**Background**

A firm that rents sewing-room equipment to clothing makers needs an automatic end cutter on its own cutting table, with a stand for the cloth roll. The operator draws each ply off the roll by hand. The machine cuts it straight across and holds the cut end while the next ply is drawn. Users change often, take little care and move the machine between sites.

**Goals**

- Cut single plies of cloth 1.4 to 2.0 m wide, each cut through within 6 s.
- Work on lays up to 180 mm high.
- Carry a 40 kg roll on cores of 36 to 50 mm bore.
- Make two cuts a minute through an eight-hour shift.
- Let the operator resharpen the blade without removing it.
- Let the cutter and roll stand come off the table without tools.

**Constraints**

- 300 machines a year.
- Table top 800 mm above the floor, in line with the users' own tables, which carry longer lays.
- No more than 3.4 m across, 2.3 m long and 2.2 m high.
- No more than 230 kg with a 12 kg roll. The cutter with its roll stand weighs no more than 60 kg, for two people to carry.
- The table passes a 900 mm door in pieces.
- Whatever guides the cloth between roll and cut takes 250 N from a leaning operator without lasting bend.
- No drive may press anything down onto a hand. Covers that come down over the table leave 25 mm for a finger (ISO 13854).
- An emergency stop halts blade and travel within 1 s, even if the controller has failed.
- Dry indoor air full of lint; 230 V single-phase supply.
- The maker is a sheet-metal and machining shop. Its panel saw takes 1300 mm at most, and it can set up dedicated forming tools for two pieces only.

**Design reasoning**

**What the cloth and the users ask**

One ply resists the knife with only a few newtons. Three other things set the sizes: 2 m of travel in a few seconds, a 180 mm lay that grows under the cutter, and people who lean on everything. A 40 kg roll puts about 200 N on each end of its bar. A leaning operator puts 250 N on the middle of whatever guides the cloth.

**A low rail that the cloth slides over**

A fixed bridge over the table would have to stand above the highest lay, so the first plies would be cut far above the table. I lay a low rail, 100 x 25 mm, across the table instead. The cloth is drawn over it and a head runs along it and cuts. The rail then rises, lets the cut end drop, and comes down to clamp it. With 280 mm of lift it still clears a 180 mm lay by 100 mm.

The rail needs wheel tracks, a slot for the knife, and closed chambers for the belt's return, the strap and a sensor lead, all 2646 mm long. A cutter cannot reach into closed chambers of that length, so one of the two tools is an extrusion die, for 6063-T6.

**Lifting both ends from one side**

Two lift motors would have to be kept in step. A cross shaft would run under the table between the legs and have to come out with every move. I drive only the near column, a 20 mm round rack. A flat strap runs from the near frame through the rail, round a roller at the far column's foot and up to the far frame, so the far end rises equally. Two nuts on a stud level it.

The moving mass is about 20 kg, or 200 N. The motor gives 60 W at 60 rpm, which is 9.5 N m. On a 15 mm pitch radius that is 637 N, or 450 N after losses. One turn lifts 94 mm, so the full stroke takes 3 s.

A rigid drive could press down with its 680 N peak. The pinion therefore sits on a roller freewheel: the motor lifts the rail and lets it down, but the rail lands by its own weight. The peak is 680 N x 0.015 m = 10.2 N m, against the freewheel's 12 N m.

The far column runs in slotted acetal guides with 8 mm of float each way along the rail. The table's width and leaning frames then cannot jam it.

**Crossing 2.3 m in under five seconds**

A lead screw with 10 mm lead would need 3000 rpm for 500 mm/s. A 16 mm screw on a 2.6 m span whirls at about 290 rpm, so it loses. A 5 mm toothed belt on a 20-tooth pulley moves 100 mm a turn, and a 300 rpm gearmotor gives 500 mm/s. Its 120 W makes 3.8 N m, or 240 N at the belt and 190 N after losses. Stopping the 3.9 kg head in 40 mm takes only 12 N, so there is ample reserve for lint.

Flags trip the end sensors about 120 mm before the rubber buffers. Four acetal V-wheels on sealed bearings carry the head. Their screws sit in slots, which take out play.

**A round knife against a counter blade**

A fixed blade would meet loose cloth at only 0.5 m/s and push it along. A 108 mm round blade at 2200 rpm has a rim speed of 12.4 m/s. Driven directly at the motor's 6600 rpm, it would hold nine times the energy when it has to stop, so a 20:60 belt drive slows it.

The blade's rim dips 5.5 mm below the edge of a sprung counter blade in the carriage. The neck that carries the head follows through the cut as a 3 mm wedge. An eccentric lowers the head as the blade wears. A sprung stone, pressed by a finger, sharpens the bevel in place.

**Keeping the knife's cable off the cloth**

A cable chain beside the rail would lie where the cloth slides. The cable instead climbs a 16 mm mast, leaves by a curved tip and reaches the head through a coiled length. That length should draw out from about 400 to 1430 mm, which is still to be tested.

**Roll, guide bar and table**

The roll hangs on a 25 x 2.5 mm tube in open cradles, centred by cones that grow from 32 to 55 mm. A 1.4 m roll is the worst case: 200 N x 0.62 m = 124 N m, over 906 mm³, gives 137 MPa in S235, and the bar's own weight adds 13.

The guide bar is a 20 x 2.5 mm tube. Leaning gives 250 N x 2.5 m / 4 = 156 N m, or 290 MPa, and its own weight adds 16. S235 would stay bent, so this tube is S355.

A single welded table frame would not pass a door. I weld three flat ladders and bolt six cross beams between them. The saw limits the top to two MDF panels of 1300 x 2000 mm, about 49 kg each. Crush sleeves let the bolts be drawn tight through thin tube.

Lifts, mast and posts all hold the table's edge with hand screws. With these slackened, the cutter slides off the table's end.

**How 300 a year shapes the pieces**

Frames, plates and covers are laser cut and bent. Knife housing, carriage and guide blocks are milled, and round parts are turned. The second tool is the mould for the knife motor's ABS shell, which has 1 degree of draft.

Motors, bearings, belts, sensors, power supply, contactor and traverse driver are bought. The controller board is our own.

**Stopping without the controller**

The emergency stop opens a 24 V stop line. This drops the contactor, closes the lift's spring brake, and releases two relays that put 1.5 ohm across the knife and traverse motors. I expect the blade to stop in about 0.5 s and the head in 45 mm.

**Assembly and service**

The table comes first, then the two lifts clamped opposite each other. The carriage runs into the rail with its head fitted, and the rail is clawed to the end plates. Strap and belt are threaded next and the rail is levelled. Covers, mast, control box and roll stand follow. To take the carriage out, the far cover, the far end stop, the flags, the belt clamps and the idler with its holder come off first.

**Check against the brief**

- Cut: met. The knife passes the far edge of 2.0 m cloth after about 2.13 m of travel, 4.3 s of the 6 s allowed, which leaves 1.7 s for the start.
- Lay of 180 mm: met, with 100 mm to spare.
- Roll of 40 kg: strength met at rest, at 150 MPa against 235. But the bar turns with the roll, so this stress reverses with every turn where the cone screws dent the tube; its fatigue life isn't shown and has to be worked out before release. The bar also bows by about 45 mm. That stays open: it needs a larger tube with cones to suit, unless the buyer, who has to be asked, can work with the bow.
- Cores of 36 to 50 mm: met.
- Two cuts a minute: to be tested. The lift's bridge has no heat sink and suits short hops, not steady running; its heating at this pace must be calculated first, and a heat sink added if it runs too hot.
- Resharpening in place, removal without tools and the 900 mm door: met. The ladders are 775 mm high, and the top panels pass the door on edge.
- Table height: met at 800 mm.
- Size: met. It is 3003 mm across and 1955 mm high, and about 2070 mm long with a full roll, against 3400, 2200 and 2300 mm.
- Mass: the pieces add up to about 228 kg in all and 56 kg for the cutter with its roll stand, close under both limits; to be weighed.
- Leaning: the guide bar meets it at 306 MPa against 355, a thin margin. As it bends, its sockets twist the arms that hold them by about 3 degrees, which would bring S235 to the edge of yielding. The arms are therefore S355 as well. Arms and raised rail are to be tested.
- No driven pressing: met by the freewheel. Safety under the raised rail is missed: its own 200 N remains and can crush fingers, though the controller lifts it again if it lands over 10 mm too high. Springs must carry part of this weight; their force has to be worked out so that a hand is safe and the rail still sinks and holds the cloth, within the 2 kg left under the mass limit.
- Finger room: met at both covers, with 25 mm over the clamps. Sides as deep as the idler needs would stop 8 mm above the table, so the far cover's are cut back where they stand over it.
- Emergency stop within 1 s: to be tested.
- Lint: the wheel, idler and spindle bearings are sealed and the knife belt is enclosed, but the lift guides are unsealed, and the vents of the knife motor's shell and the control box are open. Wipers and filters have to be designed for them, then tested. A clogged freewheel could press the rail down or let it drop, so it runs between two sealing rings, for which the pinion is 34 mm long instead of the freewheel's 26.
- 230 V supply: met, with a peak of 3.2 A behind a 6 A fuse.

The model below still lacks the wipers, the filters and the springs that carry part of the rail's weight, and no machine goes out without them.

design.py (build123d, millimetres) builds the pieces and their assembly, and ends with product, the parts list, where each made piece names the folder of its shop programs. Its other words: bodies: what moves as one, the first standing still; joins: how the copies of a body hold; joints: a tree, each at 0 in the pose drawn; stops: copies that meet at the end of a range; couples: gears, screws, belts and cables; springs: their two ends; cables: drawn only; order: each copy with the way it comes from, and how far; show: about six seconds of the product at work; bends: pressed aside as the other moves; carries: the load of its use; yearly: how many are made in a year; spec: the ratings, loads, sizes and flows of such a product; drives: what moves each axis; tools: tool points with their payload. Part 1 of 4:

FILE: design.py
"""Automatic cloth end cutter on its cutting table: x along the rail, y toward the roll, z up."""

import math

from build123d import *


# Stock
PLATE, THIN_PLATE = 5, 3
SHEET, SHEET_BEND, COVER_BEND = 1.5, 1.5, 3
PITCH = {3: 0.5, 4: 0.7, 5: 0.8, 6: 1, 8: 1.25, 10: 1.5, 12: 1, 16: 1.5}
CLEAR = {3: 3.4, 4: 4.5, 5: 5.5, 6: 6.6, 8: 9, 10: 11}
COUNTERBORE = {4: 8, 5: 10}
LEAD, LIGHT_WALL, PIN_HOLE, BELT_PLAY, PLUG_TIGHT = 0.5, 1.5, 3, 0.5, 0.06

# Table
TABLE_W, TABLE_L, TABLE_H, TOP_T = 2600, 2000, 800, 25
EDGE = TABLE_W / 2
UNDER = TABLE_H - TOP_T
LEG_W, LEG_D, TUBE_WALL = 60, 40, 2
LEG_X, MID_ROW, ROW_PITCH = 1080, 60, 740
LADDERS = (-LEG_X, 0, LEG_X)
ROWS = (MID_ROW - ROW_PITCH, MID_ROW, MID_ROW + ROW_PITCH)
BEAM_H, LONG_BEAM_L = 40, 1700
BEAM_Z = UNDER - BEAM_H / 2
FOOT_FLOOR, FOOT_H = 15, 46
LEG_L = UNDER - BEAM_H - FOOT_FLOOR
STRETCHER, STRETCHER_Z = 25, 305
STRUT, STRUT_Z, KNEE_Z = 20, 530, 490
STRUT_RUN = UNDER - BEAM_H - STRUT_Z
BRACE_W, BRACE_T, BRACE_END = 20, 4, 14
BRACE_RUN = BEAM_Z - KNEE_Z
BRACE_PITCH = BRACE_RUN * math.sqrt(2)
BEAM_PLATE_W, BEAM_BOLT = 120, 42
CROSS_BEAM_L = LEG_X - LEG_W - 2 * PLATE
TOP_SCREW_X, TOP_SCREW_Y, PILOT_D, PILOT_DEPTH, ACCESS_D = (350, 950), 10, 3, 21, 10
SLEEVE_D, SLEEVE_HOLE, SLEEVE_WALL, WELD_CHAMFER = {6: 12, 8: 14}, {6: 12.2, 8: 14.2}, 2.5, 0.8
VENT = 3

# Clamps on the table's edge: x = 0 inside the web, z = 0 on the table
CLAMP_T, CLAMP_BEND, JAW_GAP, JAW_SCREW = 6, 10, 104, 32
POST_CLAMP, MAST_CLAMP, LIFT_CLAMP = (110, 70), (70, 52), (67, 60)
WEB_X = EDGE + CLAMP_BEND
FRAME_X = WEB_X + CLAMP_T
WELD_NUT_HOLE, CLAMP_SCREW_L = 12.5, 110
PAD_D, PAD_H, PAD_FLOOR = 30, 10, 4

# Roll stand
POST, POST_X, POST_Y, POST_TOP = 40, 1278, 945, 1222
POST_FOOT = TABLE_H + CLAMP_T
ROLL_Z, ROLL_D, ROLL_L, CORE_D = 1243, 138, 1670, 44
BAR_D, BAR_WALL, BAR_L, JOURNAL_D = 25, 2.5, 2560, 16
JOURNAL_W, JOURNAL_FLANK, JOURNAL_SHOULDER, BAR_END_L, BAR_SPIGOT_L, BAR_VENT, WELD_BEVEL = 7, 3.5, 20, 32, 16, 5, 2
CRADLE_BOLTS = (-44, -77)
CONE_D, CONE_NOSE, CONE_TIP, CONE_RISE, CONE_BAND, CONE_L, CONE_BORE = 55, 32, 33, 36, 20, 114, 26
GUIDE_D, GUIDE_Y, GUIDE_Z = 20, 742, 1012
ARM_W, ARM_BOLT = 25, 10
SOCKET_D, SOCKET_L, SOCKET_FLOOR = 30, 50, 14
GUIDE_L = 2 * (POST_X + POST / 2 - SOCKET_FLOOR) - 1
CLOTH_W, CLOTH_T, PLY_END, CLOTH_RAMP = 1640, 0.8, -623, 130
CUT_EDGES = {-1: -0.2, 1: 3.5}  # the neck parts the cut edges as it passes; they stand apart all along

# Rail: y from its middle, z from its underside
RAIL_Y, RAIL_L, RAIL_W, RAIL_H = -275, 2646, 100, 25
RAIL_FLOOR, RAIL_ROOF, RAIL_SLOT, RAIL_TOP_W, RAIL_LIP = 3, 2.5, 14, 70, 5
TRACK_W, TRACK_WALL, VEE_Z, VEE_DEPTH, VEE_FLOOR = 48, 4, 10, 1.5, 1.2
FLANK, STRAP_ROOF = 2.5, 11
RAIL_DOWEL, RAIL_DOWEL_HOLE = (-1312, -12), 5.2  # at the near end only, so that the far claws take up the table's width
LINT_D, LINT_PITCH = 8, 250
STROKE, HEAD_X = 2300, -115
KEY_HOLE_D = 7

# End stops
END_STOP_X, END_STOP_W, NEAR_STOP_H, FAR_STOP_H, END_STOP_FOOT, END_STOP_SILL = 1325, 124, 53, 73, 20, 15
END_STOP_LEG, END_STOP_NOTCH = (6, 27), (38.5, 45)
BUFFER_AT, BUFFER_D, BUFFER_L, BUFFER_THREAD = (12, 12.5), 15, 25, 7
SENSOR_Z, SENSOR, SENSOR_L, SENSOR_HOLE = 34.5, 18, 36, 12

# Traverse: HTD 5M-9 belt, 100 mm a turn
BELT_PITCH, PULLEY_TEETH, PULLEY_D, PULLEY_FLANGE_D = 5, 20, 30.7, 36
GROOVE_W, GROOVE_DEPTH, GROOVE_TIP_R, CLAMP_GROOVE_W = 3.3, 2.1, 0.5, 3.1  # the belt's tooth, 3.05 wide, rolls into the pulley and sits tight in the clamps
BELT_W, BELT_T, BELT_Z = 9, 1.7, 4
PULLEY_X, IDLER_X = -1487, 1400
PULLEY_Y = -(PULLEY_D + BELT_T) / 2
SHAFT_D, KEY_W, KEYWAY_TO = 12, 4, 7.8  # DIN 6885 key 4 x 4
MOTOR_PCD, MOTOR_PILOT, HOLDER_BOLT, TAKE_UP = 104, 36, 26, 12

# End plates, traverse motor and covers
MOTOR_FLANGE, MOTOR_D, MOTOR_L = 90, 96, 135
END_PLATE_W, PLATE_IN, NEAR_PLATE_OUT, FAR_PLATE_OUT = 126, 1303, 1540, 1448
CLAW_L, CLAW_W, CLAW_H, CLAW_HEEL, CLAW_RELIEF, CLAW_SCREW_X, CLAW_SCREW_Y = 40, 17.5, 9, 2.5, 1, 11, 56
CLAW_X = PLATE_IN + CLAW_L / 2
COVER_W = 130
NEAR_COVER, FAR_COVER = (-1548, -1270), (1260, 1455)
NEAR_SPACER_L, FAR_SPACER_L = 55, 75
NEAR_SPACERS, FAR_SPACERS = ((-1525, 48), (-1385, PULLEY_Y)), ((1385, 48), (1435, 34))
FINGER_ROOM = 25  # ISO 13854
GRIP_X, GRIP_Y, GRIP_SPAN, GRIP_DROP, GRIP_D, GRIP_BEND, GRIP_THREAD = -1437, 56, 90, 85, 10, 20, 12  # along the plate's open edge, behind the motor
RAIL_GLAND, MOTOR_GLAND, RAIL_STRIP = (-1420, -47), (-1420, 16), (-1450, 48)
STRIP_HOLE, LEAD_WAY = 22, (31.8, 17.3)

# Lifts
LIFT, COLUMN_D, COLUMN_X, COLUMN_FOOT = 280, 20, 1346, 170
COLUMN_HEAD_ROOF, COLUMN_SEAT, COLUMN_CHAMFER = 4, 20.05, 1
COLUMN_L = TABLE_H - PLATE - COLUMN_HEAD_ROOF - COLUMN_FOOT
FRAME_W, TONGUE_W, FRAME_FOOT, FRAME_NOTCH, EDGE_PIN_D, EDGE_PIN_DROP = 270, 124, 495, 15, 6, 18
WING_Y = (FRAME_W - LIFT_CLAMP[0]) / 2
GUIDE_LEVELS, BLOCK_H, BLOCK_W, BLOCK_NOSE, BLOCK_SCREW, BUSH_D = (495, 705), 30, 48, 18, 16, 23
BUSH_TIGHT, BUSH_BORE = 0.08, 20.2  # the bore closes to 20.11 when the bush is pressed in
BLOCK_DOWEL_D, BLOCK_DOWEL_L, BLOCK_DOWEL_HOLE = 4, 12, 4.1
FAR_GUIDE_NOSE, FAR_GUIDE_SLOT, FAR_FLOAT = 28, 20.2, 8  # the far column floats this far either way along the rail
COLUMN_HEAD_L, COLUMN_HEAD_H, COLUMN_HEAD_SCREW, CROSS_PIN_D, CROSS_PIN_DROP = 40, 28, (9, 17), 6, 18
PLATE_SINK = 11.2  # ISO 10642 M5
STRAP_Y, STRAP_W, STRAP_T, STRAP_GROOVE = 33.5, 8, 1, 0.7
ROLLER_D, ROLLER_FLANGE_D, ROLLER_W, ROLLER_BORE, ROLLER_Z, FOOT_ROLLER_Z = 36, 39, 11, 9, 788, 200
KEEPER_D, KEEPER_L = 5, 50
KEEPER_Z = FOOT_ROLLER_Z - (ROLLER_FLANGE_D + STRAP_T + KEEPER_D) / 2
ANCHOR_W, ANCHOR_H, ANCHOR_R, ANCHOR_Z, ANCHOR_BOLT, STRAP_PLATE_T = 30, 20, 2, 538, 9, 3
NEAR_ANCHOR_L = COLUMN_X + ROLLER_D / 2 + STRAP_GROOVE - FRAME_X
FAR_ANCHOR_L = COLUMN_X - ROLLER_D / 2 - FRAME_X
BRACKET_Z, LEVEL_STUD_OUT, LEVEL_STUD_L, LEVEL_THREAD = 573, 6.5, 55, 12
MODULE, PINION_TEETH, PINION_W, PINION_Z, PRESSURE_ANGLE, BACKLASH, RACK_GAPS = 1.5, 20, 34, 580, 20, 0.1, 68
FREEWHEEL_D, FREEWHEEL_W, FREEWHEEL_SEAT, SEAL_W, PINION_LIP, PINION_FLOAT = 18, 26, 17.985, 3, 1.5, 0.3  # HFL 1226 in an N6 seat, between two seals
RACK_PITCH = math.pi * MODULE
RACK_LINE = COLUMN_D / 2 - MODULE
RACK_TOP = PINION_Z + 4 * RACK_PITCH
PINION_X = -(COLUMN_X + RACK_LINE + MODULE * PINION_TEETH / 2)
MOUNT_T, MOUNT_H, MOUNT_Y, MOUNT_SCREW, GEARHEAD_D, GEARHEAD_PCD, LIFT_MOTOR_L = 12, 64, -26, 20, 62, 52, 200
HOOD_H, HOOD_ROOF, HOOD_R, HOOD_SIDE, HOOD_SCREW = 39, 3, 18, 30, 24
HOOD_SCREWS = ((0, -HOOD_SCREW), (-HOOD_SCREW, 0))
TOOTH_SENSOR_D, TOOTH_SENSOR_L, TOOTH_GAP = 12, 35, 0.8
COLLAR_D, COLLAR_BORE, COLLAR_H, COLLAR_PIN_D = 32, 20.1, 14, 5
COLLAR_Z = GUIDE_LEVELS[0] - LIFT - COLLAR_H
LIFT_SENSOR_Z = COLLAR_Z + 3 + LIFT

# Lift housing
HOUSING_Y, HOUSING_W, HOUSING_FOOT, HOUSING_TOP, HOUSING_FRONT = -307, 255, 150, 640, -1410
HOUSING_H, HOUSING_Z, HOUSING_D = HOUSING_TOP - HOUSING_FOOT, (HOUSING_TOP + HOUSING_FOOT) / 2, -HOUSING_FRONT - WEB_X
BACK_LIP, HOUSING_SCREW_IN, HOUSING_SCREW_Z = 24, 13, (-205, 110)

# Carriage: from the knife's axis, z from the rail's underside
CARRIAGE_L, CARRIAGE_W, CARRIAGE_UNDER, CARRIAGE_TOP, LUG_L, LUG_W = 300, 44, 13.5, 22, 44, 19
WHEEL_X, WHEEL_Y, WHEEL_D, WHEEL_Z, NUT_FLOOR = 92, 13.5, 23.4, 7.5, 17
BELT_CLAMP_X, BELT_CLAMP_L, BELT_CLAMP_T, BELT_SCREW, BELT_SCREW_Y = 129.5, 40, 5, 9, 3.8
TAB_L, TAB_EDGE, TAB_SEAT, TAB_T, TAB_PLAY = 30, 6.7, 15, 3, 0.1
FLAG_FROM, FLAG_TIP, FLAG_W, FLAG_SEAT, FLAG_SCREWS, FLAG_SINK = 83, 280, 9, 20, (89, 101), 6.8
NECK_T, NECK_BEND, NECK_SEAT, NECK_BOSS, NECK_SCREWS, NECK_SCREW_Y = 3, 4.5, 16.5, 8, (-69, -57, -45), -15
NECK_EDGE, NECK_LAND, NECK_BEVEL = NECK_SCREWS[-1] + 7, 0.3, 15
POCKET_FLOOR, COUNTER_L, COUNTER_H, COUNTER_T, COUNTER_X, SHEAR_ANGLE = 15, 36, 9.5, 2.8, 12, 1
COUNTER_PIN_X, COUNTER_PIN_L, COUNTER_SPRING_X, COUNTER_Z, COUNTER_BEVEL = 33, 20, 42, 18.5, 60
COUNTER_SPRING = dict(wire=0.6, outer=3.8, active_coils=8, free_length=12.5, fitted_length=9.5)

# Head: x and y in the blade's plane from its axis, z toward the motor
KNIFE_Z, BLADE_D, BLADE_T, BLADE_BORE, BEVEL = 73, 108, 1.2, 16, 11
BLADE_ROOM = BLADE_D / 2 + 3
BODY_LEFT, BODY_TOP, BODY_R, BODY_BACK, BODY_FRONT, CRESCENT_Z, CRESCENT_X = -80, 56, 36, 7, 64, -0.3, -40
BELT_CENTRES, BELT_ANGLE, BELT_TAKE_UP = 40.4, 160, 3  # 210-3M-9 belt
KNIFE_MOTOR = (BELT_CENTRES * math.cos(math.radians(BELT_ANGLE)), BELT_CENTRES * math.sin(math.radians(BELT_ANGLE)))
CHAMBER_Z, CHAMBER_R, CHAMBER_END_R = 44, 32, 14
SPINDLE_D, SEAT_D, SEAT_FLOOR, SPINDLE_GAP, DRIVE_PIN_R = 10, 26, 39, 16, 11.5  # two 6000 bearings
BIG_TEETH, BIG_D, SMALL_TEETH, SMALL_D, FINE_GROOVE_W, FINE_GROOVE_DEPTH = 60, 56.5, 20, 18.3, 2, 1.2  # HTD 3M
FINE_BELT_T, FINE_BELT_Z, SMALL_HUB, SMALL_HUB_D, SMALL_L, SMALL_NOSE = 1.2, 48.5, 8.5, 21, 18.5, 1
SIGHT_AT, SIGHT_D, SIGHT_TIGHT = (-44, 53), 10, 0.2
SPINDLE_KEY_Z, SPINDLE_KEY_L, SPINDLE_KEY_W, KEYSEAT, SPINDLE_KEYWAY_TO = 50, 10, 3, 1.8, 6.4  # DIN 6885 key 3 x 3
RETAINER_PCD, BEARING_SHOULDER, SPINDLE_THREADS, KNIFE_PILOT, LEAD_HOLE_D, BLADE_PILOT = 37, 22, (12, 9), 22, 6, 2.2
MOTOR_PLATE_T, MOTOR_PLATE_SCREWS, KNIFE_MOTOR_PCD = 6, ((-73, -29), (-73, 49), (27, -27)), 40
KNIFE_MOTOR_D, KNIFE_MOTOR_L, MOTOR_CUP, SHELL_D, SHELL_L, SHELL_WALL, SHELL_ROUND, DRAFT = 60, 106, 22, 81, 90, 2.5, 14, 1
BRUSH_Z, BRUSH_HOLE = 68, 12
INLET_X, INLET_W, INLET_TOP_W, INLET_H = (-12, -4, 4, 12), 4, 2.6, 12
PIVOT, PIVOT_HOLE, ECCENTRIC, ECCENTRIC_D, THROW = (-68, -22), 5.3, (-69, 10), 15, 1.5
HANDLE_AT, HANDLE_D, HANDLE_L, HANDLE_THREAD, HANDLE_HOLE, GUARD_SCREW = (-52, 38), 42, 125, 28, 8.2, (-72, 48)
GUARD_R, GUARD_BACK, GUARD_WALL, GUARD_SKIRT, GUARD_NOSE, SKIRT_RISE = 61, -13, 3, -42, 67, 4
STONE_R, STONE_ANGLE, STONE_D, STONE_TRAVEL, STONE_BUSH_D = 59, 35, 22, 3, 10
PLUNGER_D, PLUNGER_L, PLUNGER_COLLAR, PLUNGER_NOSE, PLUNGER_THREAD, STONE_BEARING_W = 6, 26, 1, 1.3, 8, 4  # 693 bearing
STONE_AT = (STONE_R * math.cos(math.radians(STONE_ANGLE)), STONE_R * math.sin(math.radians(STONE_ANGLE)))
STONE_SPRING = dict(wire=0.8, outer=12.5, active_coils=4, free_length=20, fitted_length=13)
FINGER_STUD, FINGER_PIN, FINGER_RISE, FINGER_SLOT = (-16, -3), 16, 8, 4.2
FELT_AT, FELT_D, FELT_T, FELT_SQUEEZE = (-44, 14), 10, 10, 0.4
TERMINAL_Z, TERMINAL_Y, TERMINAL_DEPTH, LEAD_HOLE = (20, 56), (-24, 40), 24, (-68, 27)
HEAD_STRIP = (BODY_LEFT + TERMINAL_DEPTH, -10, 40)
HATCH_SCREWS = ((-30, 42), (47, 24))
STALK_AT, STALK_D, STALK_WALL, STALK_SEAT, STALK_KNEE, STALK_ARM, STALK_BEND, STALK_TURN = (-67, 43), 12, 1.5, 14, 190, 65, 45, 75
STALK_END = (-STALK_ARM * math.sin(math.radians(STALK_TURN)), STALK_KNEE + STALK_ARM * math.cos(math.radians(STALK_TURN)))

# Mast and control box; in the box x runs to the right, y up and z out from its back
MAST_X, MAST_Y, MAST_D, MAST_FOOT, MAST_TOP, MAST_SCREW_Z = -FRAME_X - LEG_D / 2, -560, 16, 660, 1905, 840
CAP_D, CAP_SEAT, CAP_SHOULDER, CAP_H = 21, 16, 6, 14
TIP_BEND, TIP_TURN, TIP_ARM, TIP_AIM = 30, 120, 20, 10
TIP_SEAT, TIP_TIGHT = 30, 0.1
SPIRAL_R, SPIRAL_TURNS = 8, 50  # the knife cable's retractile length
UPRIGHT_FOOT, UPRIGHT_L, UPRIGHT_BOLT_Y, UPRIGHT_BOLT_Z = 690, 195, 19, (725, 760)
BOX_W, BOX_H, BOX_D, BOX_AT, BOX_LIP = 196, 244, 104, (MAST_X - LEG_D / 2, -508, 766), 20
LID_SCREW, FRAME_T, FRAME_BORDER, FRAME_TAB, CARD_T = (80, 110), 3, 11, 22, 0.5
WINDOW_W, WINDOW_Z, PANEL_SCREW = 160, (16, 88), (88, 40)
SUPPLY_AT, SUPPLY, SUPPLY_HOLE = (-49, -1), (86, 130, 43), (32, 50)
BOARD_AT, BOARD_W, BOARD_H, BOARD_T, BOARD_R, STANDOFF_L = (45, -6), 92, 150, 1.6, 2, 12
BOARD_HOLES = [(x, y) for x in (-41, 41) for y in (-70, 0, 70)]
SOCKETS = dict(supply=(33, -56), lift=(-8, -56), knife=(17, -56), traverse=(-38, -22), rail=(-38, 13), driver=(-38, 30), coil=(-38, 47), buttons=(-20, 60), knobs=(1, 60), lamps=(20, 60))
CONTACTOR_AT, DRIVER_AT, FILTER_AT, UNIT_HOLE = (38, 73), (-40, 73), (-58, 28), 20
BOX_GLANDS, FUSE_AT, EARTH_AT, PANEL_EARTH, LID_EARTH = ((-76, 76), (-5, 76), (37, 76), (62, 52)), (74, 76), (-5, 30), (44, 25), (50, -40)
PANEL_ROWS = (72, 35)
MAIN_SWITCH_X, LAMP_X, TOGGLE_X, RESET_X, START_X, STOP_X, E_STOP_AT = -68, -48, -32, -12, 8, 28, (60, 52)
COUNTER_AT, KNOB_X = -50, (-8, 22)

X, Y, Z = Vector(1, 0, 0), Vector(0, 1, 0), Vector(0, 0, 1)
SIDES = (-1, 1)


# Features


def at(point, axis=Z, x=None):
    """A place whose z runs along axis."""
    return Plane(Vector(point), x_dir=x, z_dir=axis).location


def ring(count, d, first=0, about=(0, 0)):
    return [(about[0] + d / 2 * math.cos(a), about[1] + d / 2 * math.sin(a)) for a in (math.radians(first + 360 * k / count) for k in range(count))]


def corners(x, y, about=(0, 0)):
    return [(about[0] + i * x, about[1] + j * y) for i in SIDES for j in SIDES]


def block(x0, x1, y0, y1, z0, z1, mode=Mode.ADD):
    with Locations(((x0 + x1) / 2, (y0 + y1) / 2, (z0 + z1) / 2)):
        Box(abs(x1 - x0), abs(y1 - y0), abs(z1 - z0), mode=mode)


def boss(point, axis, d, length, mode=Mode.ADD):
    with Locations(at(point, axis)):
        Cylinder(d / 2, length, align=(Align.CENTER, Align.CENTER, Align.MIN), mode=mode)


def holes(points, out, d, depth, lead=0):
    """Holes that enter at points on a face that looks toward out."""
    with Locations(*[at(p, out) for p in points]):
        Cylinder(d / 2, depth, align=(Align.CENTER, Align.CENTER, Align.MAX), mode=Mode.SUBTRACT)
        if lead:
            Cone(d / 2, d / 2 + lead, lead, align=(Align.CENTER, Align.CENTER, Align.MAX), mode=Mode.SUBTRACT)


def tapped(points, out, m, depth):
    """Blind threads, drilled two pitches deeper."""
    holes(points, out, m, depth)
    holes(points, out, m - PITCH[m], depth + 2 * PITCH[m])


def sleeve_seats(middles, axis, m, width, wall):
    """Holes through both walls of a tube, chamfered for the weld."""
    for s in SIDES:
        holes([Vector(p) + axis * (s * width / 2) for p in middles], axis * s, SLEEVE_HOLE[m], wall, WELD_CHAMFER)


def lift_to(points, z):
    return [(x, y, z) for x, y in points]


def turned(*profile):
    """Revolves a half section of (diameter, z) about z."""
    with BuildSketch(Plane.XZ) as half:
        Polygon(*[(d / 2, z) for d, z in profile], align=None)
    revolve(half.sketch.faces(), Axis.Z)


def sleeve(outer, inner, z0, z1, c=0.3):
    turned((inner, z0 + c), (inner + 2 * c, z0), (outer - 2 * c, z0), (outer, z0 + c), (outer, z1 - c), (outer - 2 * c, z1), (inner + 2 * c, z1), (inner, z1 - c))


def slab(w, h, r, z0, z1, about=(0, 0), mode=Mode.ADD):
    with BuildSketch(Plane.XY.offset(z0)) as outline:
        with Locations(about):
            RectangleRounded(w, h, r)
    extrude(outline.sketch, z1 - z0, mode=mode)


def slots(points, length, w, z0, z1, angle=0):
    with BuildSketch(Plane.XY.offset(z0)) as outline:
        with Locations(*points):
            SlotOverall(length, w, rotation=angle)
    extrude(outline.sketch, z1 - z0, mode=Mode.SUBTRACT)


def hexagon(flats, z0, z1, mode=Mode.ADD):
    with BuildSketch(Plane.XY.offset(z0)) as outline:
        RegularPolygon(flats / 2, 6, major_radius=False)
    extrude(outline.sketch, z1 - z0, mode=mode)


def box_tube(w, h, wall, z0, z1):
    slab(w, h, 2 * wall, z0, z1)
    slab(w - 2 * wall, h - 2 * wall, wall, z0, z1, mode=Mode.SUBTRACT)


def round_tube(d, wall, z0, z1):
    turned((d - 2 * wall, z0), (d, z0), (d, z1), (d - 2 * wall, z1))


def rounded(points):
    """A face through (x, y, corner radius)."""
    with BuildSketch() as outline:
        Polygon(*[p[:2] for p in points], align=None)
        for x, y, r in points:
            if r:
                fillet(outline.vertices().sort_by_distance((x, y, 0))[0], r)
    face = outline.face()
    return face if face.normal_at().Z > 0 else -face


def belt_outline(a, ra, b, rb):
    """The face that two circles and their outer tangents enclose."""
    heading = math.atan2(b[1] - a[1], b[0] - a[0])
    spread = math.acos((ra - rb) / math.dist(a, b))
    on = lambda c, r, t: (c[0] + r * math.cos(heading + t), c[1] + r * math.sin(heading + t))
    with BuildSketch() as outline:
        with BuildLine():
            ThreePointArc(on(a, ra, spread), on(a, ra, math.pi), on(a, ra, -spread))
            Line(on(a, ra, -spread), on(b, rb, -spread))
            ThreePointArc(on(b, rb, -spread), on(b, rb, 0), on(b, rb, spread))
            Line(on(b, rb, spread), on(a, ra, spread))
        make_face()
    return outline.face()


def prism(face, z0, z1, mode=Mode.ADD):
    extrude(Pos(0, 0, z0) * face, z1 - z0, dir=Z, mode=mode)


def flange(root, out, up, length, height, t, r, ear=0):
    """A square bend from root (where the sheet's outer face ends) and its leg, which is longer by ear at both ends."""
    plane = Plane(Vector(root), x_dir=out, z_dir=out.cross(up))
    with BuildSketch(plane) as bend:
        with Locations((0, r + t)):
            Circle(r + t)
            Circle(r, mode=Mode.SUBTRACT)
        Rectangle(r + t, r + t, align=(Align.MIN, Align.MIN), mode=Mode.INTERSECT)
    with BuildSketch(plane) as leg:
        with Locations((r, r + t)):
            Rectangle(t, height - r - t, align=(Align.MIN, Align.MIN))
    extrude(bend.sketch, length / 2, both=True)
    extrude(leg.sketch, length / 2 + ear, both=True)


def tray(w, h, r, left=0, right=0, low=0, high=0):
    """A sheet with walls of these heights toward +z; the left and right walls close the corners."""
    k = r + SHEET
    block(-w / 2 + k, w / 2 - k, -h / 2 + k, h / 2 - k, 0, SHEET)
    for side, height in zip(SIDES, (left, right)):
        flange((side * (w / 2 - k), 0, 0), X * side, Z, h - 2 * k, height, SHEET, r, ear=k if low else 0)
    for side, height in zip(SIDES, (low, high)):
        if height:
            flange((0, side * (h / 2 - k), 0), Y * side, Z, w - 2 * k, height, SHEET, r, ear=r - 0.5 if r > SHEET else 0)


def belt_grooves(count, d, w, depth, z0, z1):
    with BuildSketch(Plane.XY.offset(z0)) as grooves:
        with PolarLocations(d / 2 - depth + w, count):
            SlotOverall(2 * w, w)
    extrude(grooves.sketch, z1 - z0, mode=Mode.SUBTRACT)


def keyway(w, to, z0, z1):
    block(0, to, -w / 2, w / 2, z0, z1, Mode.SUBTRACT)


# Table


def make_top_panel():
    """Half of the top, z = 0 underneath."""
    with BuildPart() as p:
        block(-EDGE / 2, EDGE / 2, -TABLE_L / 2, TABLE_L / 2, 0, TOP_T)  # two panels, since the saw takes 1300 at most
        holes([(x - EDGE / 2, y + s * TOP_SCREW_Y, 0) for x in TOP_SCREW_X for y in ROWS for s in SIDES], -Z, PILOT_D, PILOT_DEPTH)
    return p.part


def make_leg():
    with BuildPart() as p:
        box_tube(LEG_W, LEG_D, TUBE_WALL, 0, LEG_L)
        sleeve_seats([(0, 0, KNEE_Z - FOOT_FLOOR)], Y, 8, LEG_D, TUBE_WALL)
    return p.part


def make_long_beam():
    with BuildPart() as p:
        box_tube(LEG_W, BEAM_H, TUBE_WALL, -LONG_BEAM_L / 2, LONG_BEAM_L / 2)
        sleeve_seats([(0, 0, y - MID_ROW + s * BEAM_BOLT) for y in ROWS for s in SIDES], X, 8, LEG_W, TUBE_WALL)
    return p.part


def make_cross_beam():
    """z runs away from the table's middle, y up."""
    with BuildPart() as p:
        box_tube(LEG_D, BEAM_H, TUBE_WALL, -CROSS_BEAM_L / 2, CROSS_BEAM_L / 2)
        sleeve_seats([(0, 0, s * (LEG_X / 2 - BRACE_RUN)) for s in SIDES], X, 8, LEG_D, TUBE_WALL)
        for up, d in ((1, CLEAR[4]), (-1, ACCESS_D)):
            holes([(s * TOP_SCREW_Y, up * BEAM_H / 2, x - LEG_X / 2) for x in TOP_SCREW_X for s in SIDES], Y * up, d, TUBE_WALL)
    return p.part


def crush_sleeve(m, length):
    """Welded flush through a tube, so that a bolt can be drawn tight."""
    with BuildPart() as p:
        round_tube(SLEEVE_D[m], SLEEVE_WALL, -length / 2, length / 2)
    return p.part


def make_beam_sleeve():
    return crush_sleeve(8, LEG_W)


def make_brace_sleeve():
    return crush_sleeve(8, LEG_D)


def make_post_sleeve():
    return crush_sleeve(6, POST)


def make_beam_plate():
    with BuildPart() as p:
        slab(BEAM_PLATE_W, BEAM_H, 3, 0, PLATE)
        holes([(s * BEAM_BOLT, 0, PLATE) for s in SIDES], Z, CLEAR[8], PLATE)
    return p.part


def make_stretcher():
    with BuildPart() as p:
        box_tube(STRETCHER, STRETCHER, LIGHT_WALL, 0, ROW_PITCH - LEG_D)
        holes([(0, STRETCHER / 2, 40)], Y, VENT, LIGHT_WALL)
    return p.part


def make_knee_strut():
    half = STRUT_RUN / math.sqrt(2)
    with BuildPart() as p:
        box_tube(STRUT, STRUT, LIGHT_WALL, -half - STRUT, half + STRUT)
        for s in SIDES:
            split(bisect_by=Plane((0, 0, s * half), z_dir=(1, 0, -s)))
        holes([(-STRUT / 2, 0, 0)], -X, VENT, LIGHT_WALL)
    return p.part


def make_brace():
    with BuildPart() as p:
        block(-BRACE_END, BRACE_PITCH + BRACE_END, -BRACE_W / 2, BRACE_W / 2, 0, BRACE_T)
        holes([(0, 0, BRACE_T), (BRACE_PITCH, 0, BRACE_T)], Z, CLEAR[8], BRACE_T)
    return p.part


# Clamps and roll stand


def jaws(y, width, length):
    """A web with its upper and lower jaw, and the hole under the weld nut."""
    block(-CLAMP_T, 0, y - width / 2, y + width / 2, -JAW_GAP + CLAMP_BEND, -CLAMP_BEND)
    flange((-CLAMP_T, y, -CLAMP_BEND), Z, X, width, length + CLAMP_T, CLAMP_T, CLAMP_BEND)
    flange((-CLAMP_T, y, -JAW_GAP + CLAMP_BEND), -Z, X, width, length + CLAMP_T, CLAMP_T, CLAMP_BEND)
    holes([(JAW_SCREW, y, -JAW_GAP)], Z, WELD_NUT_HOLE, CLAMP_T)


def make_post_clamp():
    with BuildPart() as p:
        jaws(0, *POST_CLAMP)
    return p.part


def make_mast_clamp():
    with BuildPart() as p:
        jaws(0, *MAST_CLAMP)
        holes([(0, s * UPRIGHT_BOLT_Y, z - TABLE_H) for s in SIDES for z in UPRIGHT_BOLT_Z], X, 6, CLAMP_T)
    return p.part


def make_clamp_pad():
    with BuildPart() as p:
        turned((0, 0), (PAD_D - 1, 0), (PAD_D, 0.5), (PAD_D, 3), (18, PAD_H), (11.2, PAD_H), (10.2, PAD_H - LEAD), (10.2, PAD_FLOOR), (0, PAD_FLOOR))
    return p.part


def make_post():
    with BuildPart() as p:
        box_tube(POST, POST, LIGHT_WALL, 0, POST_TOP - POST_FOOT)
        sleeve_seats([(0, 0, ROLL_Z + z - POST_FOOT) for z in CRADLE_BOLTS] + [(0, s * ARM_BOLT, GUIDE_Z - POST_FOOT) for s in SIDES], X, 6, POST, LIGHT_WALL)
    return p.part


def make_cradle():
    seat = JOURNAL_D / 2 + 0.4
    half = [(17, -90, 4), (17, -30, 12), (58, -2, 14), (64, 38, 7), (42, 38, 7), (30, 16, 8), (seat, 10, 5), (seat, 0, 0)]
    with BuildPart() as p:
        prism(rounded(half + [(-x, y, r) for x, y, r in reversed(half)]), 0, PLATE)
        holes([(0, 0, PLATE)], Z, 2 * seat, PLATE)
        holes([(0, y, PLATE) for y in CRADLE_BOLTS], Z, CLEAR[6], PLATE)
    return p.part


def make_roll_bar():
    with BuildPart() as p:
        round_tube(BAR_D, BAR_WALL, -BAR_L / 2, BAR_L / 2)
    return p.part


def make_bar_end():
    """The flanks of its groove lead it into the cradle, and their square foot keeps it there; its shoulder is bevelled for a flush weld, and the bore vents the bar."""
    spigot = BAR_D - 2 * BAR_WALL - 0.3
    groove, floor, mouth = POST_X + (POST + PLATE - BAR_L) / 2, JOURNAL_W / 2, JOURNAL_W / 2 + JOURNAL_FLANK
    with BuildPart() as p:
        turned((BAR_VENT, -BAR_SPIGOT_L), (spigot - 2, -BAR_SPIGOT_L), (spigot, 1 - BAR_SPIGOT_L), (spigot, 0), (BAR_D - 2 * WELD_BEVEL, 0), (BAR_D, 1.5 * WELD_BEVEL),
               (BAR_D, groove - mouth), (JOURNAL_SHOULDER, groove - floor), (JOURNAL_D, groove - floor), (JOURNAL_D, groove + floor), (JOURNAL_SHOULDER, groove + floor), (BAR_D, groove + mouth),
               (BAR_D, BAR_END_L - 1), (BAR_D - 2, BAR_END_L), (BAR_VENT, BAR_END_L))
    return p.part


def make_cone():
    with BuildPart() as p:
        turned((CONE_BORE, 0), (CONE_NOSE, 0), (CONE_D, CONE_RISE), (CONE_D, CONE_RISE + CONE_BAND), (CONE_TIP, CONE_L), (CONE_BORE, CONE_L))
        holes([(CONE_D / 2, 0, CONE_RISE + CONE_BAND / 2)], X, 6, CONE_D / 2)
    return p.part


def make_guide_bar():
    with BuildPart() as p:
        round_tube(GUIDE_D, BAR_WALL, -GUIDE_L / 2, GUIDE_L / 2)
    return p.part


def make_guide_arm():
    reach = POST_Y - GUIDE_Y
    with BuildPart() as p:
        slab(reach + 36, ARM_W, 8, 0, PLATE, about=((reach + 8) / 2, 0))
        holes([(0, 0, PLATE)] + [(reach + s * ARM_BOLT, 0, PLATE) for s in SIDES], Z, CLEAR[6], PLATE)
    return p.part


def make_guide_socket():
    bore = 20.5
    with BuildPart() as p:
        turned((6, 0), (SOCKET_D - 1, 0), (SOCKET_D, 0.5), (SOCKET_D, SOCKET_L - 2), (SOCKET_D - 4, SOCKET_L), (bore + 1, SOCKET_L), (bore, SOCKET_L - LEAD), (bore, SOCKET_FLOOR), (6, SOCKET_FLOOR))
    return p.part


# Lifts


def lift_frame(strap_side, strap_z):
    """Two clamping wings, whose pins butt on the table's edge, and between them the tongue that carries the guides."""
    for s in SIDES:
        jaws(s * WING_Y, *LIFT_CLAMP)
    block(-CLAMP_T, 0, -WING_Y, WING_Y, -JAW_GAP + CLAMP_BEND + 5, -FRAME_NOTCH)
    block(-CLAMP_T, 0, -TONGUE_W / 2, TONGUE_W / 2, FRAME_FOOT - TABLE_H, -FRAME_NOTCH)
    holes([(0, s * BLOCK_SCREW, z + BLOCK_H / 2 - TABLE_H) for s in SIDES for z in GUIDE_LEVELS], X, CLEAR[6], CLAMP_T)
    holes([(0, 0, z + BLOCK_H / 2 - TABLE_H) for z in GUIDE_LEVELS], X, BLOCK_DOWEL_HOLE, CLAMP_T)
    holes([(0, s * WING_Y, -EDGE_PIN_DROP) for s in SIDES], X, EDGE_PIN_D, CLAMP_T)
    holes([(0, strap_side * STRAP_Y + s * ANCHOR_BOLT, strap_z - TABLE_H) for s in SIDES], X, 5, CLAMP_T)


def make_near_frame():
    with BuildPart() as p:
        lift_frame(1, ANCHOR_Z)
        holes([(0, MOUNT_Y + MOUNT_T / 2, PINION_Z + s * MOUNT_SCREW - TABLE_H) for s in SIDES], X, CLEAR[6], CLAMP_T)
    return p.part


def make_far_frame():
    with BuildPart() as p:
        lift_frame(-1, BRACKET_Z)
    return p.part


def guide_body(nose, thread):
    """Swivels on its dowel into line with the column before its screws are tightened."""
    back = COLUMN_X - FRAME_X
    prism(rounded([(-nose, -BLOCK_W / 2, 12), (back, -BLOCK_W / 2, 1), (back, BLOCK_W / 2, 1), (-nose, BLOCK_W / 2, 12)]), 0, BLOCK_H)
    tapped([(back, s * BLOCK_SCREW, BLOCK_H / 2) for s in SIDES], X, 6, thread)
    holes([(back, 0, BLOCK_H / 2)], X, BLOCK_DOWEL_D, 8)


def make_guide_block():
    with BuildPart() as p:
        guide_body(BLOCK_NOSE, 14)
        holes([(0, 0, BLOCK_H)], Z, BUSH_D, BLOCK_H, LEAD)
    return p.part


def make_far_guide():
    """Holds the far column across the rail and lets it float along it, so that the rail sinks freely however the frames lean."""
    with BuildPart() as p:
        guide_body(FAR_GUIDE_NOSE, 16)
        slots([(0, 0)], FAR_GUIDE_SLOT + 2 * FAR_FLOAT, FAR_GUIDE_SLOT, 0, BLOCK_H)
    return p.part


def make_column_head():
    """z = 0 under the end plate; the column stops under its roof."""
    with BuildPart() as p:
        slab(COLUMN_HEAD_L, BLOCK_W, 3, -COLUMN_HEAD_H, 0)
        holes([(0, 0, -COLUMN_HEAD_H)], -Z, COLUMN_SEAT, COLUMN_HEAD_H - COLUMN_HEAD_ROOF, LEAD)
        tapped(lift_to(corners(*COLUMN_HEAD_SCREW), 0), Z, 5, 10)
        holes([(COLUMN_HEAD_L / 2, 0, -CROSS_PIN_DROP)], X, CROSS_PIN_D, COLUMN_HEAD_L)
        tapped([(0, BLOCK_W / 2, ROLLER_Z - TABLE_H + PLATE)], Y, 6, 9.6)
    return p.part


def column():
    end = COLUMN_D - 2 * COLUMN_CHAMFER
    turned((0, 0), (end, 0), (COLUMN_D, COLUMN_CHAMFER), (COLUMN_D, COLUMN_L - COLUMN_CHAMFER), (end, COLUMN_L), (0, COLUMN_L))
    holes([(COLUMN_D / 2, 0, COLUMN_L + COLUMN_HEAD_ROOF - CROSS_PIN_DROP)], X, CROSS_PIN_D, COLUMN_D)


def make_near_column():
    """A round rack, its teeth toward -x."""
    slope = math.tan(math.radians(PRESSURE_ANGLE))
    half = lambda depth: RACK_PITCH / 4 + BACKLASH / 2 - depth * slope
    out, root = -1.5 * MODULE, 1.25 * MODULE
    with BuildPart() as p:
        column()
        holes([(0, COLUMN_D / 2, COLLAR_Z + COLLAR_H / 2 - COLUMN_FOOT)], Y, COLLAR_PIN_D, COLUMN_D)
        with BuildSketch(Plane.XZ):
            with Locations(*[(-RACK_LINE, RACK_TOP - COLUMN_FOOT - k * RACK_PITCH) for k in range(RACK_GAPS)]):
                Polygon((out, -half(out)), (root, -half(root)), (root, half(root)), (out, half(out)), align=None)
        extrude(amount=COLUMN_D / 2, both=True, mode=Mode.SUBTRACT)
    return p.part


def make_far_column():
    """A pin close under the foot roller's flanges keeps a slack strap in its groove."""
    with BuildPart() as p:
        column()
        holes([(0, COLUMN_D / 2, FOOT_ROLLER_Z - COLUMN_FOOT)], Y, 6, COLUMN_D)
        holes([(0, COLUMN_D / 2, KEEPER_Z - COLUMN_FOOT)], Y, KEEPER_D, COLUMN_D)
    return p.part


def make_collar():
    """Trips the lift's top sensor, and stops the column under the lower guide."""
    with BuildPart() as p:
        sleeve(COLLAR_D, COLLAR_BORE, 0, COLLAR_H, LEAD)
        holes([(0, COLLAR_D / 2, COLLAR_H / 2)], Y, COLLAR_PIN_D, COLLAR_D)
    return p.part


def make_pinion(seat=FREEWHEEL_SEAT):
    """Sits on a freewheel: the motor lifts the rail and lets it down, but cannot press it onto the lay or a hand.
    Its lip bears on the shaft's shoulder and its other end on the washer, so that neither rubs on the freewheel's seals."""
    pitch_r = MODULE * PINION_TEETH / 2
    base_r, tip_r, root_r = pitch_r * math.cos(math.radians(PRESSURE_ANGLE)), pitch_r + MODULE, pitch_r - 1.25 * MODULE
    involute = lambda r: math.tan(a := math.acos(min(base_r / r, 1))) - a
    half = lambda r: (RACK_PITCH / 2 - BACKLASH) / (2 * pitch_r) + involute(pitch_r) - involute(r)
    radii = [base_r + (tip_r - base_r) * k / 4 for k in range(5)]
    polar = lambda r, a: (r * math.cos(a), r * math.sin(a))
    step = 2 * math.pi / PINION_TEETH
    with BuildPart() as p:
        with BuildSketch():
            with BuildLine():
                for a in (k * step for k in range(PINION_TEETH)):
                    for s in SIDES:
                        Line(polar(root_r, a + s * half(base_r)), polar(base_r, a + s * half(base_r)))
                        Spline(*[polar(r, a + s * half(r)) for r in radii])
                    ThreePointArc(polar(tip_r, a - half(tip_r)), polar(tip_r, a), polar(tip_r, a + half(tip_r)))
                    ThreePointArc(polar(root_r, a + half(base_r)), polar(root_r, a + step / 2), polar(root_r, a + step - half(base_r)))
            make_face()
        extrude(amount=PINION_W)
        holes([(0, 0, PINION_W)], Z, seat, PINION_W - PINION_LIP, LEAD)
        holes([(0, 0, 0)], -Z, SHAFT_D + 0.5, PINION_W)
    return p.part


def make_motor_mount():
    """z = 0 on the gearhead's face."""
    back = -PINION_X - FRAME_X
    bolts = lift_to(ring(4, GEARHEAD_PCD, 45), MOUNT_T)
    with BuildPart() as p:
        prism(rounded([(-MOUNT_H / 2, -MOUNT_H / 2, 16), (back, -MOUNT_H / 2, 1), (back, MOUNT_H / 2, 1), (-MOUNT_H / 2, MOUNT_H / 2, 16)]), 0, MOUNT_T)
        holes([(0, 0, MOUNT_T)], Z, MOTOR_PILOT, MOUNT_T, LEAD)
        holes(bolts, Z, CLEAR[5], MOUNT_T)
        holes(bolts, Z, COUNTERBORE[5], 5.5)
        tapped([(back, s * MOUNT_SCREW, MOUNT_T / 2) for s in SIDES], X, 6, 14)
        holes(lift_to(HOOD_SCREWS, MOUNT_T), Z, 4, MOUNT_T)
    return p.part


def make_pinion_guard():
    """A hood on the motor mount, open toward the column; it holds the sensor that counts the pinion's teeth."""
    mouth = -PINION_X - COLUMN_X - COLUMN_D / 2 - 1
    with BuildPart() as p:
        prism(rounded([(-HOOD_SIDE, -HOOD_SIDE, 16), (mouth, -HOOD_SIDE, 2), (mouth, HOOD_SIDE, 2), (-HOOD_SIDE, HOOD_SIDE, 16)]), 0, HOOD_H)
        slots([(HOOD_R, 0)], 4 * HOOD_R, 2 * HOOD_R, 0, HOOD_H - HOOD_ROOF)
        holes(lift_to(HOOD_SCREWS, HOOD_H), Z, CLEAR[4], HOOD_H)
        holes([(0, HOOD_SIDE, -MOUNT_Y - MOUNT_T)], Y, TOOTH_SENSOR_D, HOOD_SIDE)
    return p.part


def make_strap_roller():
    bore, w = ROLLER_BORE, ROLLER_W
    with BuildPart() as p:
        turned((bore + 0.6, 0), (ROLLER_FLANGE_D, 0), (ROLLER_FLANGE_D, 1.3), (ROLLER_D, 1.3), (ROLLER_D, w - 1.3), (ROLLER_FLANGE_D, w - 1.3), (ROLLER_FLANGE_D, w), (bore + 0.6, w), (bore, w - 0.3), (bore, 0.3))
    return p.part


def roller_sleeve(start):
    """From the face at start, a collar and the journal for the roller."""
    collar, journal = STRAP_Y - ROLLER_W / 2 - 0.2 - start, ROLLER_BORE - 0.1
    end = collar + ROLLER_W + 0.4
    with BuildPart() as p:
        turned((6.2, 0), (13.4, 0), (14, 0.3), (14, collar), (journal, collar), (journal, end - 0.3), (journal - 0.6, end), (6.2, end))
    return p.part


SLEEVE_END = STRAP_Y + ROLLER_W / 2 + 0.2


def make_head_sleeve():
    return roller_sleeve(BLOCK_W / 2)


def make_foot_sleeve():
    return roller_sleeve(COLUMN_D / 2)


def anchor_block(length, hole):
    slab(ANCHOR_W, ANCHOR_H, ANCHOR_R, 0, length)
    holes([(s * ANCHOR_BOLT, 0, length) for s in SIDES], Z, hole, length)


def strap_groove(face):
    """Shallower than the strap, which the plate squeezes into it."""
    block(-STRAP_W / 2 - 0.5, STRAP_W / 2 + 0.5, -ANCHOR_H / 2, ANCHOR_H / 2, face - STRAP_GROOVE, face, Mode.SUBTRACT)


def make_near_anchor():
    with BuildPart() as p:
        anchor_block(NEAR_ANCHOR_L, CLEAR[5])
        strap_groove(NEAR_ANCHOR_L)
    return p.part


def make_far_anchor():
    """Hangs on a stud, whose two nuts take up the strap and level the rail."""
    with BuildPart() as p:
        anchor_block(FAR_ANCHOR_L, 5)
        strap_groove(FAR_ANCHOR_L)
        tapped([(0, ANCHOR_H / 2, LEVEL_STUD_OUT)], Y, 5, LEVEL_THREAD)
    return p.part


def make_strap_bracket():
    with BuildPart() as p:
        anchor_block(FAR_ANCHOR_L, CLEAR[5])
        holes([(0, ANCHOR_H / 2, LEVEL_STUD_OUT)], Y, CLEAR[5], ANCHOR_H)
    return p.part


def make_strap_plate():
    with BuildPart() as p:
        slab(ANCHOR_W + 4, ANCHOR_H, 2, 0, STRAP_PLATE_T)
        holes([(s * ANCHOR_BOLT, 0, STRAP_PLATE_T) for s in SIDES], Z, CLEAR[5], STRAP_PLATE_T)
    return p.part


BACK_W = HOUSING_W - 2 * SHEET
HOUSING_OFF = HOUSING_Y - RAIL_Y


def make_housing_back():
    """Lies behind the near frame; x runs toward -y."""
    spots = lambda ys, zs: [(HOUSING_OFF - y, z - HOUSING_Z, SHEET) for y in ys for z in zs]
    with BuildPart() as p:
        tray(BACK_W, HOUSING_H, SHEET_BEND, BACK_LIP, BACK_LIP)
        holes(spots([s * BLOCK_SCREW for s in SIDES], [GUIDE_LEVELS[0] + BLOCK_H / 2]), Z, CLEAR[6], SHEET)
        holes(spots([MOUNT_Y + MOUNT_T / 2], [PINION_Z + s * MOUNT_SCREW for s in SIDES]), Z, CLEAR[6], SHEET)
        holes(spots([STRAP_Y + s * ANCHOR_BOLT for s in SIDES], [ANCHOR_Z]), Z, 7, SHEET)
        holes(spots([s * SENSOR_HOLE for s in SIDES], [LIFT_SENSOR_Z]), Z, CLEAR[3], SHEET)
        holes([(BACK_W / 2, y, HOUSING_SCREW_IN + SHEET) for y in HOUSING_SCREW_Z], X, 5.4, BACK_W)
    return p.part


def make_lift_housing():
    """z = 0 on its front, x toward +y; notched for the lift motor, the column and the strap."""
    with BuildPart() as p:
        tray(HOUSING_W, HOUSING_H, COVER_BEND, HOUSING_D, HOUSING_D, HOUSING_D - CLAMP_T - 1, HOUSING_D - CLAMP_T - 1)
        motor_y = PINION_Z - HOUSING_Z
        block(-HOUSING_W / 2, -HOUSING_W / 2 + SHEET, motor_y - 45, motor_y + 35, PINION_X - HOUSING_FRONT - GEARHEAD_D / 2 - 1, HOUSING_D, Mode.SUBTRACT)
        block(-HOUSING_OFF - 14, -HOUSING_OFF + STRAP_Y + 8, HOUSING_H / 2 - SHEET, HOUSING_H / 2, -COLUMN_X - HOUSING_FRONT - 24, HOUSING_D, Mode.SUBTRACT)
        holes([(HOUSING_W / 2, y, HOUSING_D - HOUSING_SCREW_IN) for y in HOUSING_SCREW_Z], X, CLEAR[4], HOUSING_W)
    return p.part


# Rail and traverse


def rail_section():
    """The outline with the open track, and the chambers for the belt's return, the strap and the sensor lead."""
    track, wall, roof, foot, vee = TRACK_W / 2, TRACK_W / 2 + TRACK_WALL, RAIL_H - RAIL_ROOF, RAIL_W / 2 - RAIL_LIP, VEE_FLOOR / 2
    half = [(RAIL_W / 2, 0), (RAIL_W / 2, RAIL_FLOOR), (foot, RAIL_FLOOR), (RAIL_TOP_W / 2, RAIL_H), (RAIL_SLOT / 2, RAIL_H), (RAIL_SLOT / 2, roof), (track, roof),
            (track, VEE_Z + vee + VEE_DEPTH), (track + VEE_DEPTH, VEE_Z + vee), (track + VEE_DEPTH, VEE_Z - vee), (track, VEE_Z - vee - VEE_DEPTH), (track, RAIL_FLOOR)]
    inside = lambda z: foot - FLANK - (foot - RAIL_TOP_W / 2) * (z - RAIL_FLOOR) / (RAIL_H - RAIL_FLOOR)
    chamber = lambda s, z0, z1: [(s * wall, z0), (s * inside(z0), z0), (s * inside(z1), z1), (s * wall, z1)]
    return half + [(-y, z) for y, z in reversed(half)], [chamber(-1, RAIL_FLOOR, roof), chamber(1, RAIL_FLOOR, STRAP_ROOF), chamber(1, STRAP_ROOF + RAIL_ROOF, roof)]

def make_rail():
    outline, chambers = rail_section()
    with BuildPart() as p:
        for section, mode in [(outline, Mode.ADD)] + [(c, Mode.SUBTRACT) for c in chambers]:
            extrude(Plane.YZ * rounded([(y, z, 0.5) for y, z in section]), RAIL_L / 2, both=True, mode=mode)
        holes([(*RAIL_DOWEL, 0)], -Z, RAIL_DOWEL_HOLE, RAIL_FLOOR)
        holes([(k * LINT_PITCH, RAIL_DOWEL[1], 0) for k in range(-4, 5)], -Z, LINT_D, RAIL_FLOOR)
        holes([(COUNTER_SPRING_X - STROKE / 2, -RAIL_W / 2, COUNTER_Z)], -Y, KEY_HOLE_D, RAIL_W / 2)  # a key reaches the pressure screw and, with the head 9 further on, the counter pin
    return p.part


def column_screws(side, row):
    """A column head's inner (-1) or outer (1) pair."""
    return [(side * (COLUMN_X + row * COLUMN_HEAD_SCREW[0]), s * COLUMN_HEAD_SCREW[1]) for s in SIDES]


def end_plate(side, out, spacers):
    """Joins a column to the rail; x and y as on the rail, z = 0 underneath."""
    top = lambda points: lift_to(points, PLATE)
    slab(out - PLATE_IN, END_PLATE_W, 3, 0, PLATE, about=(side * (out + PLATE_IN) / 2, 0))
    slab(ROLLER_FLANGE_D + 3, ROLLER_W + 3, 2, 0, PLATE, about=(side * COLUMN_X, STRAP_Y), mode=Mode.SUBTRACT)
    holes(top(column_screws(side, -1)), Z, CLEAR[5], PLATE)
    holes(top(column_screws(side, 1)), Z, CLEAR[5], PLATE, (PLATE_SINK - CLEAR[5]) / 2)
    holes(top(corners(CLAW_SCREW_X, CLAW_SCREW_Y, about=(side * CLAW_X, 0)) + list(spacers)), Z, 5, PLATE)


def make_near_plate():
    top = lambda points: lift_to(points, PLATE)
    with BuildPart() as p:
        end_plate(-1, NEAR_PLATE_OUT, NEAR_SPACERS)
        holes(top([RAIL_DOWEL]), Z, 5, PLATE)
        holes(top([(PULLEY_X, PULLEY_Y)]), Z, MOTOR_PILOT + 0.4, PLATE)
        holes(top(ring(4, MOTOR_PCD, 45, (PULLEY_X, PULLEY_Y))), Z, CLEAR[6], PLATE)
        holes(top([(GRIP_X + s * GRIP_SPAN / 2, GRIP_Y) for s in SIDES]), Z, CLEAR[5], PLATE)
        holes(top([RAIL_GLAND, MOTOR_GLAND]), Z, 16, PLATE)
        holes(top([(RAIL_STRIP[0] + s * STRIP_HOLE, RAIL_STRIP[1]) for s in SIDES]), Z, 3, PLATE)
    return p.part


def make_far_plate():
    with BuildPart() as p:
        end_plate(1, FAR_PLATE_OUT, FAR_SPACERS)
        slots([(IDLER_X, PULLEY_Y)], 12.4 + TAKE_UP, 12.4, 0, PLATE)
        slots([(IDLER_X, PULLEY_Y + s * HOLDER_BOLT) for s in SIDES], CLEAR[6] + TAKE_UP, CLEAR[6], 0, PLATE)
    return p.part


def end_stop(side, height):
    """Carries buffer and sensor, and shuts the pulley off from the table; it comes off with two screws to let the carriage out.
    y up, z = 0 toward the rail; notched for belt, flag, strap and lead."""
    (inner, outer), (notch, notch_top), root = END_STOP_LEG, END_STOP_NOTCH, 2 * THIN_PLATE
    half = [(inner, RAIL_H, 2), (inner, root, 0), (outer, root, 0), (outer, notch_top, 3), (notch, notch_top, 3), (notch, END_STOP_SILL, 2), (END_STOP_W / 2, END_STOP_SILL, 2), (END_STOP_W / 2, height, 3)]
    with BuildPart() as p:
        prism(rounded(half + [(-x, y, r) for x, y, r in reversed(half)]), 0, THIN_PLATE)
        for s in SIDES:
            flange((s * (inner + outer) / 2, root, 0), -Y, Z, outer - inner, END_STOP_FOOT, THIN_PLATE, THIN_PLATE)
        holes([(y, THIN_PLATE, x - END_STOP_X) for x, y in column_screws(1, -1)], Y, CLEAR[5], THIN_PLATE)
        holes([(side * BUFFER_AT[0], BUFFER_AT[1], THIN_PLATE)], Z, CLEAR[4], THIN_PLATE)
        holes([(s * SENSOR_HOLE, SENSOR_Z, THIN_PLATE) for s in SIDES], Z, 3, THIN_PLATE)
    return p.part


def make_near_stop():
    return end_stop(-1, NEAR_STOP_H)


def make_far_stop():
    return end_stop(1, FAR_STOP_H)


def make_claw():
    """Stands on its heel and presses its toe on the rail's lip, which lies toward -y."""
    toe, heel = END_PLATE_W / 2 - CLAW_W - CLAW_SCREW_Y, END_PLATE_W / 2 - CLAW_SCREW_Y
    with BuildPart() as p:
        slab(CLAW_L, CLAW_W, 1, 0, CLAW_H, about=(0, (toe + heel) / 2))
        block(-CLAW_L / 2, CLAW_L / 2, toe, RAIL_W / 2 + 0.3 - CLAW_SCREW_Y, 0, RAIL_FLOOR, Mode.SUBTRACT)
        block(-CLAW_L / 2, CLAW_L / 2, toe, heel - CLAW_HEEL, 0, CLAW_RELIEF, Mode.SUBTRACT)
        holes([(s * CLAW_SCREW_X, 0, CLAW_H) for s in SIDES], Z, CLEAR[5], CLAW_H)
    return p.part


PULLEY_FOOT, PULLEY_TOP = 1, BELT_Z + BELT_W + BELT_PLAY


def make_drive_pulley():
    teeth = BELT_Z - BELT_PLAY
    with BuildPart() as p:
        turned((SHAFT_D + 1, PULLEY_FOOT), (PULLEY_FLANGE_D, PULLEY_FOOT), (PULLEY_FLANGE_D, teeth), (PULLEY_D, teeth), (PULLEY_D, PULLEY_TOP), (SHAFT_D + 1, PULLEY_TOP),
               (SHAFT_D, PULLEY_TOP - LEAD), (SHAFT_D, PULLEY_FOOT + LEAD))
        belt_grooves(PULLEY_TEETH, PULLEY_D, GROOVE_W, GROOVE_DEPTH, teeth, PULLEY_TOP)
        fillet([e for e in p.edges().filter_by(Axis.Z) if abs(math.hypot(e.center().X, e.center().Y) - PULLEY_D / 2) < 0.01], GROOVE_TIP_R)
        keyway(KEY_W, KEYWAY_TO, PULLEY_FOOT, PULLEY_TOP)
    return p.part


def make_pulley_flange():
    with BuildPart() as p:
        boss((0, 0, 0), Z, PULLEY_FLANGE_D, THIN_PLATE)
        holes([(0, 0, THIN_PLATE)], Z, CLEAR[5], THIN_PLATE)
    return p.part


IDLER_BEARING_Z = 5


def make_idler():
    """Takes a 608 bearing from below, up to its shoulder."""
    low, high, shoulder = BELT_Z - BELT_PLAY, PULLEY_TOP, IDLER_BEARING_Z + 7
    with BuildPart() as p:
        turned((23, low - 1.5), (PULLEY_FLANGE_D, low - 1.5), (PULLEY_FLANGE_D, low), (PULLEY_D, low), (PULLEY_D, high), (PULLEY_FLANGE_D, high), (PULLEY_FLANGE_D, high + 1.5),
               (19, high + 1.5), (19, shoulder), (21.99, shoulder), (21.99, low - 1))
    return p.part


def make_idler_axle():
    shoulder = PLATE + IDLER_BEARING_Z
    with BuildPart() as p:
        turned((5.2, 0), (11.4, 0), (12, 0.3), (12, shoulder), (8, shoulder), (8, shoulder + 6.5), (7.4, shoulder + 6.8), (5.2, shoulder + 6.8))
    return p.part


def make_idler_holder():
    with BuildPart() as p:
        slab(26, 2 * HOLDER_BOLT + 22, 5, 0, PLATE)
        holes([(0, 0, PLATE)], Z, 5, PLATE)
        holes([(0, s * HOLDER_BOLT, PLATE) for s in SIDES], Z, CLEAR[6], PLATE)
    return p.part


def make_lifting_handle():
    with BuildPart() as p:
        with BuildLine(Plane.XZ) as path:
            FilletPolyline((-GRIP_SPAN / 2, 0), (-GRIP_SPAN / 2, -GRIP_DROP), (GRIP_SPAN / 2, -GRIP_DROP), (GRIP_SPAN / 2, 0), radius=GRIP_BEND)
        with BuildSketch():
            with Locations((-GRIP_SPAN / 2, 0)):
                Circle(GRIP_D / 2)
        sweep(path=path.line)
        tapped([(s * GRIP_SPAN / 2, 0, 0) for s in SIDES], Z, 5, GRIP_THREAD)
    return p.part


def end_cover(span, spacers, low_end, high_end, sides):
    """z = 0 on top and runs down, y along the rail, x across it."""
    tray(COVER_W, span[1] - span[0], COVER_BEND, sides, sides, low_end, high_end)
    holes([(y, x - sum(span) / 2, SHEET) for x, y in spacers], Z, CLEAR[5], SHEET)


def make_near_cover():
    """Its walls leave a finger's room over the table and the frame's jaws."""
    length, top = NEAR_COVER[1] - NEAR_COVER[0], NEAR_SPACER_L + SHEET
    short = top - CLAMP_T - FINGER_ROOM
    with BuildPart() as p:
        end_cover(NEAR_COVER, NEAR_SPACERS, top + 10, short, top + 10)
        block(-COVER_W / 2, COVER_W / 2, -END_STOP_X - sum(NEAR_COVER) / 2, length / 2, short, top + 10, Mode.SUBTRACT)
    return p.part
